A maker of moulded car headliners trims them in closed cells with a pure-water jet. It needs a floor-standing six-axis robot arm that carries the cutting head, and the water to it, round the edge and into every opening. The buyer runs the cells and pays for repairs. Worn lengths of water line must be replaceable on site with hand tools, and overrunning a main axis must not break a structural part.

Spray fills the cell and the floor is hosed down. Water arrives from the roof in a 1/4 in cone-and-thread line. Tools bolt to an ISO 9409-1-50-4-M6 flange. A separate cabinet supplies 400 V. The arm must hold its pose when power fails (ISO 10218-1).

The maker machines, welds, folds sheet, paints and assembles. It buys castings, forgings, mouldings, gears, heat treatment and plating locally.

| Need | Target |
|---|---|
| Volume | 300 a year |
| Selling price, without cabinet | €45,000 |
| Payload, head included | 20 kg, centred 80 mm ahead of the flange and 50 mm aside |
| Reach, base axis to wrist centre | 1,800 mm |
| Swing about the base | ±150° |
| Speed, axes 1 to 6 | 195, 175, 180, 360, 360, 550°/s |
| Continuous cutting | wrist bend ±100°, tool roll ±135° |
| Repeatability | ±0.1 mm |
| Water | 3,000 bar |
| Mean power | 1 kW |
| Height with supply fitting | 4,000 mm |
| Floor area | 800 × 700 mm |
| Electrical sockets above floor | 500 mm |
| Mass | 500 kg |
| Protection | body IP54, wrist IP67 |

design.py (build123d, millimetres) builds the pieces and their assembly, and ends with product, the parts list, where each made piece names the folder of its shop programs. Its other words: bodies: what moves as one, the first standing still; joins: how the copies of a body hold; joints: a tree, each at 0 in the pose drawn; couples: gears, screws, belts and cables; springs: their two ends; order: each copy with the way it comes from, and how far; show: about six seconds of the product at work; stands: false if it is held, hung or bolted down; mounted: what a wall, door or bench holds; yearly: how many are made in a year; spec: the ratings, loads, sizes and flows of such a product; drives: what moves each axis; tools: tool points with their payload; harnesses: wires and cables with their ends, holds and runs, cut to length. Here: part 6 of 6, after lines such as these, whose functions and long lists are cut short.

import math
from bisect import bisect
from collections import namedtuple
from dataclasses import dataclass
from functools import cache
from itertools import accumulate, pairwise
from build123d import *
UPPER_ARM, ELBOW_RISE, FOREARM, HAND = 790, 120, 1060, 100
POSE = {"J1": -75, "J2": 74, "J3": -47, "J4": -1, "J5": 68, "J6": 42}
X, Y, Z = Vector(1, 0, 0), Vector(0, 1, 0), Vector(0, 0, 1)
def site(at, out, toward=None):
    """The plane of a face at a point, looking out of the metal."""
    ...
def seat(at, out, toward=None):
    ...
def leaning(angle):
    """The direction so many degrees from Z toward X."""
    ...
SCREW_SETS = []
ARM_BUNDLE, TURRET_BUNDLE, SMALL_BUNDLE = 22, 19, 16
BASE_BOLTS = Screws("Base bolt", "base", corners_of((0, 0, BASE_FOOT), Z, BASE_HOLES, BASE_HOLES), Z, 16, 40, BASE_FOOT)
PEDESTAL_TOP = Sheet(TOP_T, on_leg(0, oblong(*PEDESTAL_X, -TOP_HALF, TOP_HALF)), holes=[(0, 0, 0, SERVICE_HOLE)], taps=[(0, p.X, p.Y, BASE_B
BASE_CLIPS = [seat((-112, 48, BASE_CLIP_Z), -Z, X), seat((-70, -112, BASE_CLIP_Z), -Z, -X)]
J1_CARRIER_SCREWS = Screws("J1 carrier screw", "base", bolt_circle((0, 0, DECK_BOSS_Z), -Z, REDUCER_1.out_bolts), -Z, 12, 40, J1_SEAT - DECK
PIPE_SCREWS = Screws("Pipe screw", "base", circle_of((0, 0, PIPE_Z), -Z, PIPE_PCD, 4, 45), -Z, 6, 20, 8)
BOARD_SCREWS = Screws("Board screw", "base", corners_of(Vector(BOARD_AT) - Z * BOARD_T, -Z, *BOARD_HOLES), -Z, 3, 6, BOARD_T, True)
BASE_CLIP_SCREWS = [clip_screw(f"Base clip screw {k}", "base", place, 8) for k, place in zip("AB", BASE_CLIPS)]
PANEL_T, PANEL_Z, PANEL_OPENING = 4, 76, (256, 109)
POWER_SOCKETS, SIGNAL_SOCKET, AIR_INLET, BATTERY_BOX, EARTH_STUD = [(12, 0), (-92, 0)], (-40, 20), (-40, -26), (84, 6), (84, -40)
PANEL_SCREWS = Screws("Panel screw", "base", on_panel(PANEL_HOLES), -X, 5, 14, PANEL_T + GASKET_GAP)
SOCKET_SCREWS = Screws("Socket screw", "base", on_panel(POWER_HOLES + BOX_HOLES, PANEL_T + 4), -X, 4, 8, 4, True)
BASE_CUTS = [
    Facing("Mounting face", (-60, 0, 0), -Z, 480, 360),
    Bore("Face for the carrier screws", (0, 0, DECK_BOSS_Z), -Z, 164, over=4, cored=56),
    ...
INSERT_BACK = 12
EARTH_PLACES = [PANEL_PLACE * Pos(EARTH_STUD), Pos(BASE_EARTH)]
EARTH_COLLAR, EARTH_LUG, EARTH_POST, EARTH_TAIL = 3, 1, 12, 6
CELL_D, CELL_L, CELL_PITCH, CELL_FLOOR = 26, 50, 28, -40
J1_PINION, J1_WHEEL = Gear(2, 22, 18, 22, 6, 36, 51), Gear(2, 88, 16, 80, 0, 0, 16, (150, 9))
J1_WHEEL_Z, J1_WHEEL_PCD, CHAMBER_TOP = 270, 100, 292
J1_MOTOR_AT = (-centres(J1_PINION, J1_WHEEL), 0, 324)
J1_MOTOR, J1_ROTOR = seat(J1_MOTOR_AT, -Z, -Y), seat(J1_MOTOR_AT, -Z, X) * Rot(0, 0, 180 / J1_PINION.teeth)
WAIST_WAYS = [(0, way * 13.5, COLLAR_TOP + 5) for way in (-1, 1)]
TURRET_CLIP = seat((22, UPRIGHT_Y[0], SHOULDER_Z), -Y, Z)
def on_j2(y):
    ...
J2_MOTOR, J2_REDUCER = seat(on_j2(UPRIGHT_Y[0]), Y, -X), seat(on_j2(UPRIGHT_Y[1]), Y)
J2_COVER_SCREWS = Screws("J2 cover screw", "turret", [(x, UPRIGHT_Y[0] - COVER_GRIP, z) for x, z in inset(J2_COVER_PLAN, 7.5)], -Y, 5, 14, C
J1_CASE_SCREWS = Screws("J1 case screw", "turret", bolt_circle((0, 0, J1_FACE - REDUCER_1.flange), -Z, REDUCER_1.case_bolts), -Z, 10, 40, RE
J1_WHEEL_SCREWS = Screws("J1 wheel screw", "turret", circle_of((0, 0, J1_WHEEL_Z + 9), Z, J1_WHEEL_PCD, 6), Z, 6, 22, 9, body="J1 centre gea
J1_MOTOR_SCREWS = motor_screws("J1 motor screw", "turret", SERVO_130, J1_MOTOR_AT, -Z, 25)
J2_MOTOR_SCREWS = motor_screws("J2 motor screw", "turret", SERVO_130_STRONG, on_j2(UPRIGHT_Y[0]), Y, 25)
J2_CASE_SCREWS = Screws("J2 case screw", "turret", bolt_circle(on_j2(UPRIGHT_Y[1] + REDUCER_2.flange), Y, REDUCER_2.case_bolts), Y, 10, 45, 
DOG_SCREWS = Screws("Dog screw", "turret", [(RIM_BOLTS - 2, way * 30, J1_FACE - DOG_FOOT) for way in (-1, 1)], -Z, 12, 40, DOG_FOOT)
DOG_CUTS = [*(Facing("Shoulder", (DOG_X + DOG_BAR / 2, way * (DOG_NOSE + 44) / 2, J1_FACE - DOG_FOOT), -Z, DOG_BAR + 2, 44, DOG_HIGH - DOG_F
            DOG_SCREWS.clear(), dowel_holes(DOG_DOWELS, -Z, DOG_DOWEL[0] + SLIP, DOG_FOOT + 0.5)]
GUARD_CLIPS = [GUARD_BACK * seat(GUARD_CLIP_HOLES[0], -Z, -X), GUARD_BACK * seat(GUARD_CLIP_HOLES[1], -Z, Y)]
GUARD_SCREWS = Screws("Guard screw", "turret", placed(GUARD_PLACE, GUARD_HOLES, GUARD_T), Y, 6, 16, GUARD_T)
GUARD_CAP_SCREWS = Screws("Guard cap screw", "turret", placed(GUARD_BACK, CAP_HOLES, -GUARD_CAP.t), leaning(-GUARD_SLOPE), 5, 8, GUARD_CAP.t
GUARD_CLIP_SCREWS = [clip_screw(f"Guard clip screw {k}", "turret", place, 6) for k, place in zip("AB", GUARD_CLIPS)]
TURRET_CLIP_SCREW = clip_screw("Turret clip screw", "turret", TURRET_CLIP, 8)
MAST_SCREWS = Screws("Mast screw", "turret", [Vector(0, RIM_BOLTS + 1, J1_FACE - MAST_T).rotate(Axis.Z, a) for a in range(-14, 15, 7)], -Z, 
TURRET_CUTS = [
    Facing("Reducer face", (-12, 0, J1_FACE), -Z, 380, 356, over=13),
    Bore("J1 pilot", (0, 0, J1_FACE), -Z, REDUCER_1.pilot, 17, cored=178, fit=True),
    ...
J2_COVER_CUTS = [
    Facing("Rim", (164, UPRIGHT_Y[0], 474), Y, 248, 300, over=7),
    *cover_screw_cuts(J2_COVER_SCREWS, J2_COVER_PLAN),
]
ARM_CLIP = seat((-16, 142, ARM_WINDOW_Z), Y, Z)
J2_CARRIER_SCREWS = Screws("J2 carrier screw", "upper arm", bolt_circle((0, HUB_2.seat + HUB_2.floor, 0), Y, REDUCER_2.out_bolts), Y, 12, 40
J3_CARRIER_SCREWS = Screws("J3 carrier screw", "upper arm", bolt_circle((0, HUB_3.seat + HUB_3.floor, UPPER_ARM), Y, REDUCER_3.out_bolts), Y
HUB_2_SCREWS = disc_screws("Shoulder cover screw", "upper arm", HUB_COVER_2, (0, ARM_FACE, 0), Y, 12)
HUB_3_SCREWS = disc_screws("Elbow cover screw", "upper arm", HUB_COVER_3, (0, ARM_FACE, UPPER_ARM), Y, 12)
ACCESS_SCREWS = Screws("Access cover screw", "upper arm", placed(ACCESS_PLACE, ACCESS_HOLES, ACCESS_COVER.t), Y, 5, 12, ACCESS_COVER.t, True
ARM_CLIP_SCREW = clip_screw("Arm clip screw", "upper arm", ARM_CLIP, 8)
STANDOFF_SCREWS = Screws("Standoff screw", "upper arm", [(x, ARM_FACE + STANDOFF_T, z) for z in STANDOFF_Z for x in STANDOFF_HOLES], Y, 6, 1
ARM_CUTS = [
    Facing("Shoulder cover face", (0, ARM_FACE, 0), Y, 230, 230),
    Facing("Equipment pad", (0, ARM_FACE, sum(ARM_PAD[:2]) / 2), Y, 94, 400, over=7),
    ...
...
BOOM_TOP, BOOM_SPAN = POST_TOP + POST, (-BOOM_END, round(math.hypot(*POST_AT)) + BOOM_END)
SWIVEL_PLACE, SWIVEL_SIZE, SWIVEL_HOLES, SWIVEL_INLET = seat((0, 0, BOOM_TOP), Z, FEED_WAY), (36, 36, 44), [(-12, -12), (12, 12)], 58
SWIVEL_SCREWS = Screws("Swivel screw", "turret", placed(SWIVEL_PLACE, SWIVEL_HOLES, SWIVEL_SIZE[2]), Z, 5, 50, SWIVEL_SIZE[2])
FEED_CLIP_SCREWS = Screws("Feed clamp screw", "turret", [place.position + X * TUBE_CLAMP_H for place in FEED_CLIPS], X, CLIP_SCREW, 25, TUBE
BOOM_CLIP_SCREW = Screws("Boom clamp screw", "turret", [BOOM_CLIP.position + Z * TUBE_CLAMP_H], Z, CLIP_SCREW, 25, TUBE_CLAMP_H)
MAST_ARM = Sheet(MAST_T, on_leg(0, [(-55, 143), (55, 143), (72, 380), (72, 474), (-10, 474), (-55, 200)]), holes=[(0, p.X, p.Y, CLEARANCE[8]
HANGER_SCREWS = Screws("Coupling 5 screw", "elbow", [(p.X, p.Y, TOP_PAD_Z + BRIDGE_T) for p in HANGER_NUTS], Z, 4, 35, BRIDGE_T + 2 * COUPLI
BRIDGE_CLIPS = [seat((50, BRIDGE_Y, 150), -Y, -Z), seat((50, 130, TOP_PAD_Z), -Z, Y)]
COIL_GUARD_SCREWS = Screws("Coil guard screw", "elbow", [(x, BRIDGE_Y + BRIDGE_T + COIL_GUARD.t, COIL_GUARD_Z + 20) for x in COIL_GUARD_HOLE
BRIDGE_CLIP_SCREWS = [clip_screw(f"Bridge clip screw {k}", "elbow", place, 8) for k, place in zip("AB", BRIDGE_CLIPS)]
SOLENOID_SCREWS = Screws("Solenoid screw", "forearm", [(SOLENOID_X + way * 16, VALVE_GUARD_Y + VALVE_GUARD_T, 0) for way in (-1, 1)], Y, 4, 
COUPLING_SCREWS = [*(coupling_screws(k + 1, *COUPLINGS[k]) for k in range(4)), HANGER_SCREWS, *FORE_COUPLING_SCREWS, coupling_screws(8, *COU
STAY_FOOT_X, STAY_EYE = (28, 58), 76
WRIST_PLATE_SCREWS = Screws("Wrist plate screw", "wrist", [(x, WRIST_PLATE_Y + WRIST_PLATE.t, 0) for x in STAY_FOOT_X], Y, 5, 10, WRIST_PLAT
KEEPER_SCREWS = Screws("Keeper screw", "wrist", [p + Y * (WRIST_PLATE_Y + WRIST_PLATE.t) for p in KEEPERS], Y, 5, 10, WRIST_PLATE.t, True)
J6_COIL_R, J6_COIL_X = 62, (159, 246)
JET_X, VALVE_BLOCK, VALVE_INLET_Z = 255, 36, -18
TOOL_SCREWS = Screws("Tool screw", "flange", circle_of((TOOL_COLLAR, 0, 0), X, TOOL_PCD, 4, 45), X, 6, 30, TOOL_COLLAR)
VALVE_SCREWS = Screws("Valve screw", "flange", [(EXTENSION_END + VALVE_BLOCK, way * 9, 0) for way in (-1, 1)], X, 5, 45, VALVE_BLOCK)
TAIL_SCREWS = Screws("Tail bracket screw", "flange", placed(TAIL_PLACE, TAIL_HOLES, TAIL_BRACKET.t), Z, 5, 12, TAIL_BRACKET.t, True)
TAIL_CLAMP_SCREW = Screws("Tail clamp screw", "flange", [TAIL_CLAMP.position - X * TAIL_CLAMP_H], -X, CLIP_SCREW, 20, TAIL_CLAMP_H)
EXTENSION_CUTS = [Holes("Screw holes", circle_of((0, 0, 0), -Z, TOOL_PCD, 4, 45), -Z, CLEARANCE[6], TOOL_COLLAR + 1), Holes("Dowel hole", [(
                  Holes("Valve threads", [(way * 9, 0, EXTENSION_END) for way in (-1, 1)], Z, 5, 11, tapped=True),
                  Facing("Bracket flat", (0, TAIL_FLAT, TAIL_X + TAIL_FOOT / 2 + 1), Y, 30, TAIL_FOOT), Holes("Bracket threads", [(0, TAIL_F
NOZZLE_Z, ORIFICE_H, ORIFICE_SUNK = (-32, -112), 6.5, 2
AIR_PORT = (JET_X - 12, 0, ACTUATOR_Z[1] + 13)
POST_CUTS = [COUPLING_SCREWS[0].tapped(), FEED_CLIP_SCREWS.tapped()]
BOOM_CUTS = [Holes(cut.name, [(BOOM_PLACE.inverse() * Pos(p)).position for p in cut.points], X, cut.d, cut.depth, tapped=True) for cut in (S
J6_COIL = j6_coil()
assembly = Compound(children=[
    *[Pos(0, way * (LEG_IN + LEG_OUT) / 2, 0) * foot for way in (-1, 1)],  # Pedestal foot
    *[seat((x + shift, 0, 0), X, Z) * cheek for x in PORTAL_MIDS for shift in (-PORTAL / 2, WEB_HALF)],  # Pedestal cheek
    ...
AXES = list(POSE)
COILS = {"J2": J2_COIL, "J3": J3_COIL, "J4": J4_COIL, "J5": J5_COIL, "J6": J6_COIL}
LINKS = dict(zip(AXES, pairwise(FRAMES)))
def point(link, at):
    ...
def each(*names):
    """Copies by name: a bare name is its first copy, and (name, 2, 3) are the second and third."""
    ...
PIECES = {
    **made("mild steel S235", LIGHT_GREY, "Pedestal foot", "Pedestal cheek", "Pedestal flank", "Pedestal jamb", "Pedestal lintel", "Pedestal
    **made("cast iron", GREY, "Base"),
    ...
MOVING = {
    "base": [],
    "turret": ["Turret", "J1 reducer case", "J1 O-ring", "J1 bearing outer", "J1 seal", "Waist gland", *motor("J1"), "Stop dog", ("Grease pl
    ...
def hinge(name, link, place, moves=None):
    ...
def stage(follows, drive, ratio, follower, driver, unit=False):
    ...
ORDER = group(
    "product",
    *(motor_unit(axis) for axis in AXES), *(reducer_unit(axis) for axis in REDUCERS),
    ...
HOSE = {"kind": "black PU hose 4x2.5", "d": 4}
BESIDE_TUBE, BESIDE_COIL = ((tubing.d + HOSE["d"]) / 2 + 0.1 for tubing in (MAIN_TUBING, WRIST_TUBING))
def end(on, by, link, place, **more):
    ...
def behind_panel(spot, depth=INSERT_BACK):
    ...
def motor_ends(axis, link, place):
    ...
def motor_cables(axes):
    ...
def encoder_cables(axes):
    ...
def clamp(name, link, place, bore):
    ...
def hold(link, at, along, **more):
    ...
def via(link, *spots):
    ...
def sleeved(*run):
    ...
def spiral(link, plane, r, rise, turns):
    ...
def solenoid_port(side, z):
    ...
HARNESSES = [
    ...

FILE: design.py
    {"name": "Battery", "after": "@waist",
     "ends": {"box": end("Battery box-1", "lead", "base", behind_panel(BATTERY_BOX, -CELL_FLOOR), pitch=6), "board": {"board": "Junction board-1", "ref": "J4"}},
     "runs": [{"via": ["box", 150, *via("base", (-205, -80, 55)), "board"], "cover": "twisted"}],
     "wires": [["CELLS", "box.1", "board.1", "AWG24 red", 0.01], ["GND", "box.2", "board.2", "AWG24 black", 0.01]]},
    {"name": "Turret", "after": "@waist",
     "ends": {"panel": end("Power socket-1", "heavy-duty 32", "base", behind_panel(POWER_SOCKETS[0], INSERT_BACK - PANEL_T), drawn="Socket insert-1", amps=16, mm2=2.5,
                           keyed="coding pins A", fitted_in_place=True),
              "board": {"board": "Junction board-1", "ref": "J2"}, "earth": end("Earth stud-1", "ring M5", "base", EARTH_PLACES[0] * seat(Z * -EARTH_COLLAR, -X, -Z)),
              **motor_ends("J1", "turret", J1_MOTOR), **motor_ends("J2", "turret", J2_MOTOR)},
     "holds": {"base": clamp("Medium clip-1", "base", BASE_CLIPS[1], TURRET_BUNDLE), "upright": clamp("Medium clip-2", "turret", TURRET_CLIP, TURRET_BUNDLE)},
     "runs": [sleeved("panel", 268, *via("base", (-200, -15, 35), (-150, -60, 15)), "base"), ["board", 165, "base"], ["panel", 125, *via("base", (-245, -30, 35)), "earth"],
              sleeved("base", 735, *via("base", (15, -100, 25), (75, -65, 25), (50, -20, 80), (0, -14, 150)), *via("turret", WAIST_WAYS[0], (-8, -17, 430)), "upright"),
              sleeved("upright", 420, *via("turret", (-20, -40, 600), (-85, -140, 590), (-110, -195, 500)), "J1p"), ["upright", 325, *via("turret", (-25, -35, 585), (-90, -115, 575), (-110, -158, 520)), "J1e"],
              sleeved("upright", 316, *via("turret", (-5, -45, 610), (-40, -118, 610), (-45, -138, 555)), "J2p"), ["upright", 293, *via("turret", (5, -55, 600), (-5, -144, 590), (-8, -170, 548)), "J2e"]],
     "wires": [["PE", "panel.PE", "earth.1", "2.5 mm2 green-yellow"]],
     "cables": [*motor_cables(AXES[:2]), *encoder_cables(AXES[:2])]},
    {"name": "Arm", "after": "Small grommet-1",
     "ends": {"panel": end("Power socket-2", "heavy-duty 32", "base", behind_panel(POWER_SOCKETS[1], INSERT_BACK - PANEL_T), drawn="Socket insert-2", amps=16, mm2=2.5,
                           keyed="coding pins B", fitted_in_place=True),
              "board": {"board": "Junction board-1", "ref": "J3"}, "air": end("Air inlet-1", "fitting", "base", behind_panel(AIR_INLET)),
              "earth": end("Earth stud-2", "ring M5", "base", EARTH_PLACES[1] * seat(Z * -EARTH_COLLAR, -X, -Z)),
              **motor_ends("J3", "elbow", J3_MOTOR), **motor_ends("J4", "elbow", J4_MOTOR),
              **motor_ends("J5", "forearm", J5_DRIVE.motor), **motor_ends("J6", "forearm", J6_DRIVE.motor),
              "coil": end("Solenoid valve-1", "M8 3", "forearm", solenoid_port(-1, -7), fitted_in_place=True, after="J5 coil-1"),
              "supply": end("Solenoid valve-1", "fitting", "forearm", solenoid_port(-1, 8), after="J5 coil-1")},
     "holds": {"base": clamp("Large clip-1", "base", BASE_CLIPS[0], ARM_BUNDLE), "guard": clamp("Large clip-2", "turret", GUARD_CLIPS[0], ARM_BUNDLE),
               "riser": clamp("Large clip-3", "turret", GUARD_CLIPS[1], ARM_BUNDLE), "arm": clamp("Large clip-4", "upper arm", ARM_CLIP, ARM_BUNDLE),
               "leg": clamp("Large clip-5", "elbow", BRIDGE_CLIPS[0], ARM_BUNDLE), "bridge": clamp("Large clip-6", "elbow", BRIDGE_CLIPS[1], ARM_BUNDLE),
               "side": clamp("Large clip-7", "elbow", SIDE_CLIPS[0], ARM_BUNDLE), "rear": clamp("Small clip-1", "elbow", REAR_CLIP, SMALL_BUNDLE),
               "barrel": clamp("Large clip-8", "elbow", SIDE_CLIPS[1], ARM_BUNDLE), "tongue": clamp("Small clip-2", "forearm", TONGUE_CLIP, SMALL_BUNDLE),
               "gland": hold("elbow", on_j4(BARREL_X[0] - REAR_T + GLAND_WALL / 2), X, by="Spindle gland-1"),
               **{name: hold("forearm", Vector(at) - Z * GROMMET_WALL / 2, Z, by=f"Small grommet-{k}") for k, (name, at) in enumerate(zip(("hose out", "lead out"), GROMMETS), 1)},
               "guide": hold("forearm", outlet(FORE_COUPLINGS[0], TUBE_GRIP + 9) - Y * BESIDE_TUBE, X, tie="Forearm tube-1"),
               "tube": hold("forearm", TUBE_CLAMP.position + (-90, TUBE_CLAMP_EYE + BESIDE_TUBE, COUPLING_LIFT), X, tie="Forearm tube-1")},
     "runs": [sleeved("panel", 225, "base"), ["board", 110, "base"], ["air", 210, "base"], ["panel", 170, *via("base", (-220, 115, 60)), "earth"],
              sleeved("base", 630, *via("base", (-40, 20, 70), (0, 12, 150)), *via("turret", WAIST_WAYS[1], (0, 40, 385), (40, 95, 392)), "guard"),
              sleeved("guard", 148, *via("turret", (80, 225, 385)), "riser"),
              sleeved("riser", 525, *via("turret", (145, 245, 495)), *via("upper arm", (0, 200, 0), (0, 164, 70), (4, 158, 250)), "arm"),
              sleeved("arm", 635, *via("upper arm", (2, 170, 600), (0, 177, 682), (0, 176, 730), (0, 198, 785)), *via("elbow", (35, 222, 65)), "leg"),
              sleeved("leg", 130, "bridge"), sleeved("bridge", 240, *via("elbow", (5, 72, 208), (-80, 80, 195)), "barrel"), sleeved("barrel", 124, "side"),
              ["side", 355, *via("elbow", (-235, 30, 45), (-215, -85, 45), (-156, -97, 52)), "J3p"], ["side", 380, *via("elbow", (-245, 25, 55), (-220, -90, 70), (-156, -104, 70)), "J3e"],
              ["side", 285, *via("elbow", (-240, 65, 10), (-275, 25, -75)), "J4p"], ["side", 310, *via("elbow", (-245, 72, 5), (-272, 30, -100)), "J4e"],
              sleeved("side", 220, *via("elbow", (-210, 75, 25), (-245, 30, 20)), "rear"),
              sleeved("rear", 62, "gland"), sleeved("gland", 800, *via("forearm", (100, 0, -2), (400, 0, 0)), "tongue"),
              *(["tongue", free, axis + plug] for axis, free in (("J5", 225), ("J6", 247)) for plug in "pe"),
              ["tongue", 192, *via("forearm", (725, 0, 4)), "lead out", 150, *via("forearm", (765, 25, 66), (775, 66, 20)), "coil"],
              ["gland", 455, *via("forearm", (100, 0, 13), (225, 0, 14)), "hose out", 258, *via("forearm", (278, -18, 68), (420, -26, 64)), "guide"],
              ["guide", 268, *via("forearm", (560, 22, 86), (635, -10, 72)), "tube", 153, *via("forearm", (785, 58, 32)), "supply"]],
     "wires": [["PE", "panel.PE", "earth.1", "2.5 mm2 green-yellow"]],
     "cables": [*motor_cables(AXES[2:]), *encoder_cables(AXES[2:]), {**HOSE, "from": "air", "to": "supply"},
                {"kind": "2x0.25 robot cable", "from": "panel", "to": "coil", "cores": [["JET+", "25", "1", "brown", 0.1], ["JET-", "26", "3", "blue", 0.1]]}]},
    {"name": "Jet air",
     "ends": {"valve": end("Solenoid valve-1", "fitting", "forearm", solenoid_port(1, -7)), "head": end("Air elbow-1", "fitting", "flange", seat(AIR_PORT, -X))},
     "holds": {"stay": hold("wrist", (J6_NOSE + STAY_T / 2, STAY_EYE, 0), X, by="Small grommet-3"), "stem": hold("flange", (144, 21.2, 0), X, tie="Tool extension-1"),
               "lead": hold("wrist", J6_COIL.plane.from_local_coords((J6_COIL_R - BESIDE_COIL, -10, 0)), J6_COIL.plane.y_dir, tie="J6 coil-1")},
     "runs": [["valve", 810, *via("forearm", (958, 72, -7)), *spiral("forearm", site((FOREARM, 73, 0), Y, leaning(-15)), 40, 9, (775 + POSE["J5"]) / 360), "stay"],
              ["stay", 104, "lead", 870, *spiral("wrist", J6_COIL.plane, 33, 64, 4)[2:], "stem"],
              ["stem", 140, *via("flange", (180, 20, 22), (200, 6, 64)), "head"]],
     "cables": [{**HOSE, "from": "valve", "to": "head"}]},
]

product = {
    "name": "Six-axis waterjet trimming robot",
    "yearly": 300,
    "pieces": PIECES,
    "bodies": {body: each(*names) + [name for s in SCREW_SETS if (s.body or s.link) == body for name in s.names()] for body, names in MOVING.items()},

    # The interference of dowels and seals lies in their own tolerance; they are drawn at the size of their seats
    "joins": [
        *([f"Pedestal cheek-{k}", other, "weld"] for k in range(1, 5) for other in each("Pedestal top", ("Pedestal foot", 1, 2), ("Pedestal lintel", (k + 1) // 2))),
        *([f"Pedestal cheek-{k}", f"Pedestal {web}-{n}", "weld"] for portal in ((1, 2), (3, 4)) for k in portal for n in portal for web in ("flank", "jamb")),
        ["Mast post-1", "Mast arm-1", "weld"], ["Mast gusset-1", "Mast arm-1", "weld"], ["Mast gusset-1", "Mast post-1", "weld"], ["Mast boom-1", "Mast post-1", "weld"],
        *([*each(a, b), "press"] for a, b in (("J1 seal", "Turret"), ("J2 seal", "Turret"), ("J3 seal", "Elbow housing"), ("J4 front seal", "Elbow housing"), ("J4 rear seal", "Rear cover"),
                                              ("J5 seal", "Fork"), ("J6 seal", "J6 housing"), ("Tool dowel", "Tool flange"), ("J1 bearing inner", "J1 centre gear"),
                                              ("J5 bearing inner", "J5 hub"), ("Support bearing inner", "Trunnion"), ("Seal sleeve", "J5 hub"), ("Support seal", "Fork"),
                                              ("J6 ring gear", "Bevel pinion"), ("Pipe liner", "Cable pipe"), ("Short stop pin", "Upper arm"), ("Short stop pin", "Short bumper"),
                                              ("Waist gland", "Turret"), ("Flange dowel", "J4 spindle"), (("Flange dowel", 2), "Forearm"))),
        *([f"Stop pin-{k}", other, "press"] for k, link in enumerate(each("Base", "Turret", "Turret"), 1) for other in (link, f"Bumper-{k}")),
        *([f"Plate dowel-{k}", other, "press"] for k, other in enumerate(each("Elbow housing", "Elbow housing", "Wrist motor plate", "Wrist motor plate"), 1)),
        *([f"{name}-{k}", f"{other}-1", "press"] for name, other in (("Hub dowel", "J5 hub"), ("Dog dowel", "Turret"), ("Post cap", "Mast boom")) for k in (1, 2)),
        *([f"{axis} {name} inner-1", f"{shaft}-1", "press"] for axis, shaft in (("J4", "J4 spindle"), ("J6", "Tool flange")) for name in ("bearing", "rear bearing")),
    ],
    "joints": [
        *(hinge(axis, LINKS[axis][0], place, LINKS[axis][1])
          for axis, place in zip(AXES, (Location(), seat(on_j2(0), Y), seat((0, 0, UPPER_ARM), Y), seat(on_j4(0), X), seat((FOREARM, 0, 0), Y), ALONG_X))),
        hinge("J1 centre gear", "turret", Pos(0, 0, J1_WHEEL_Z)), hinge("J1 rotor", "turret", Pos(J1_MOTOR_AT)), hinge("J2 rotor", "turret", J2_MOTOR), hinge("J3 rotor", "elbow", J3_MOTOR),
        hinge("J4 pinion shaft", "elbow", J4_SHAFT), hinge("J4 rotor", "elbow", J4_MOTOR), hinge("J5 pinion shaft", "forearm", J5_DRIVE.shaft), hinge("J5 rotor", "forearm", J5_DRIVE.motor),
        hinge("J6 cross shaft", "wrist", seat((0, CROSS_BEARING_Y[1], 0), Y)), hinge("J6 pinion shaft", "forearm", J6_DRIVE.shaft), hinge("J6 rotor", "forearm", J6_DRIVE.motor),
    ],
    "couples": [
        stage("J1 centre gear", "J1", 36.75, "J1 centre gear", "J1 reducer carrier", True),
        stage("J2 rotor", "J2", 156, "J2 input gear", "J2 reducer carrier", True),
        stage("J3 rotor", "J3", -161, "J3 input gear", "J3 reducer carrier", True),
        # The hypoid and bevel sets are bought as lapped pairs, not as closed gearboxes, and are set by their shims.
        stage("J4 pinion shaft", "J4", 30, "J4 hypoid pinion", "J4 ring gear", True),
        stage("J5 pinion shaft", "J5", 42, "J5 hypoid pinion", "J5 ring gear", True),
        # The cross shaft also goes round with J5, which the controller adds to the motor of J6
        stage("J6 cross shaft", "J6", -2, "Bevel pinion", "Bevel wheel", True),
        stage("J6 pinion shaft", "J6 cross shaft", 20, "J6 hypoid pinion", "J6 ring gear", True),
        *(stage(f"{axis} rotor", shaft, -wheel.teeth / pinion.teeth, f"{axis} pinion", f"{axis} wheel")
          for axis, shaft, pinion, wheel in (("J1", "J1 centre gear", J1_PINION, J1_WHEEL), ("J4", "J4 pinion shaft", J4_PINION, J4_WHEEL),
                                             ("J5", "J5 pinion shaft", J5_DRIVE.pinion, J5_DRIVE.wheel), ("J6", "J6 pinion shaft", J6_DRIVE.pinion, J6_DRIVE.wheel))),
    ],
    # Rated: the motor's torque times the ratio, less the losses of the gearing. Peak: where the amplifier limits the current.
    "drives": [{"joint": axis, "by": each(f"{axis} motor stator", f"{axis} motor rotor"), "rated": rated, "peak": peak, "speed": speed, "brake": True, **({"with": "J5"} if axis == "J6" else {})}
               for axis, rated, peak, speed in zip(AXES, (900, 1190, 480, 70, 44, 24), (2400, 2900, 1400, 200, 95, 36), (195, 175, 180, 360, 360, 550))],
    "tools": [{"on": "Tool flange-1", "at": point("flange", (0, 0, 0)), "payload_kg": 20}],
    "springs": [{"copy": f"{axis} coil-1", "from": [LINKS[axis][0], point(LINKS[axis][0], coil.lead[0])], "to": [LINKS[axis][1], point(LINKS[axis][0], coil.tail[-1])]} for axis, coil in COILS.items()],
    "order": ORDER,
    "harnesses": HARNESSES,
    "stands": False,
    "mounted": each(("Pedestal foot", 1, 2)),
    "show": [
        {"move": {"J1": -25, "J2": -14, "J3": 16, "J4": 30, "J5": -12, "J6": -70}, "seconds": 1.2},
        {"move": {"J1": -20, "J2": -45, "J3": 62, "J4": 102, "J5": -40, "J6": -110}, "seconds": 1.2},
        {"move": {"J1": 35, "J2": -38, "J3": 52, "J4": -102, "J5": -35, "J6": 100}, "seconds": 1.5},
        {"move": {"J1": 45, "J2": -60, "J3": 45, "J4": 0, "J5": -75, "J6": 0}, "seconds": 1.2},
        {"move": dict.fromkeys(AXES, 0), "seconds": 1.4},
    ],
    "spec": {"grams": 400000, "mates": [["Tool flange-1", f"PCD {TOOL_PCD}"]], "volts": 400, "watts": 1000,
             "flows": [{"of": "water", "bar": 3000, "in": point("base", (0, 0, BOOM_TOP + SWIVEL_INLET + TUBE_GRIP - 3)), "out": point("flange", (JET_X, 0, NOZZLE_Z[1] + 3)), "bore": 1.5}]},
}
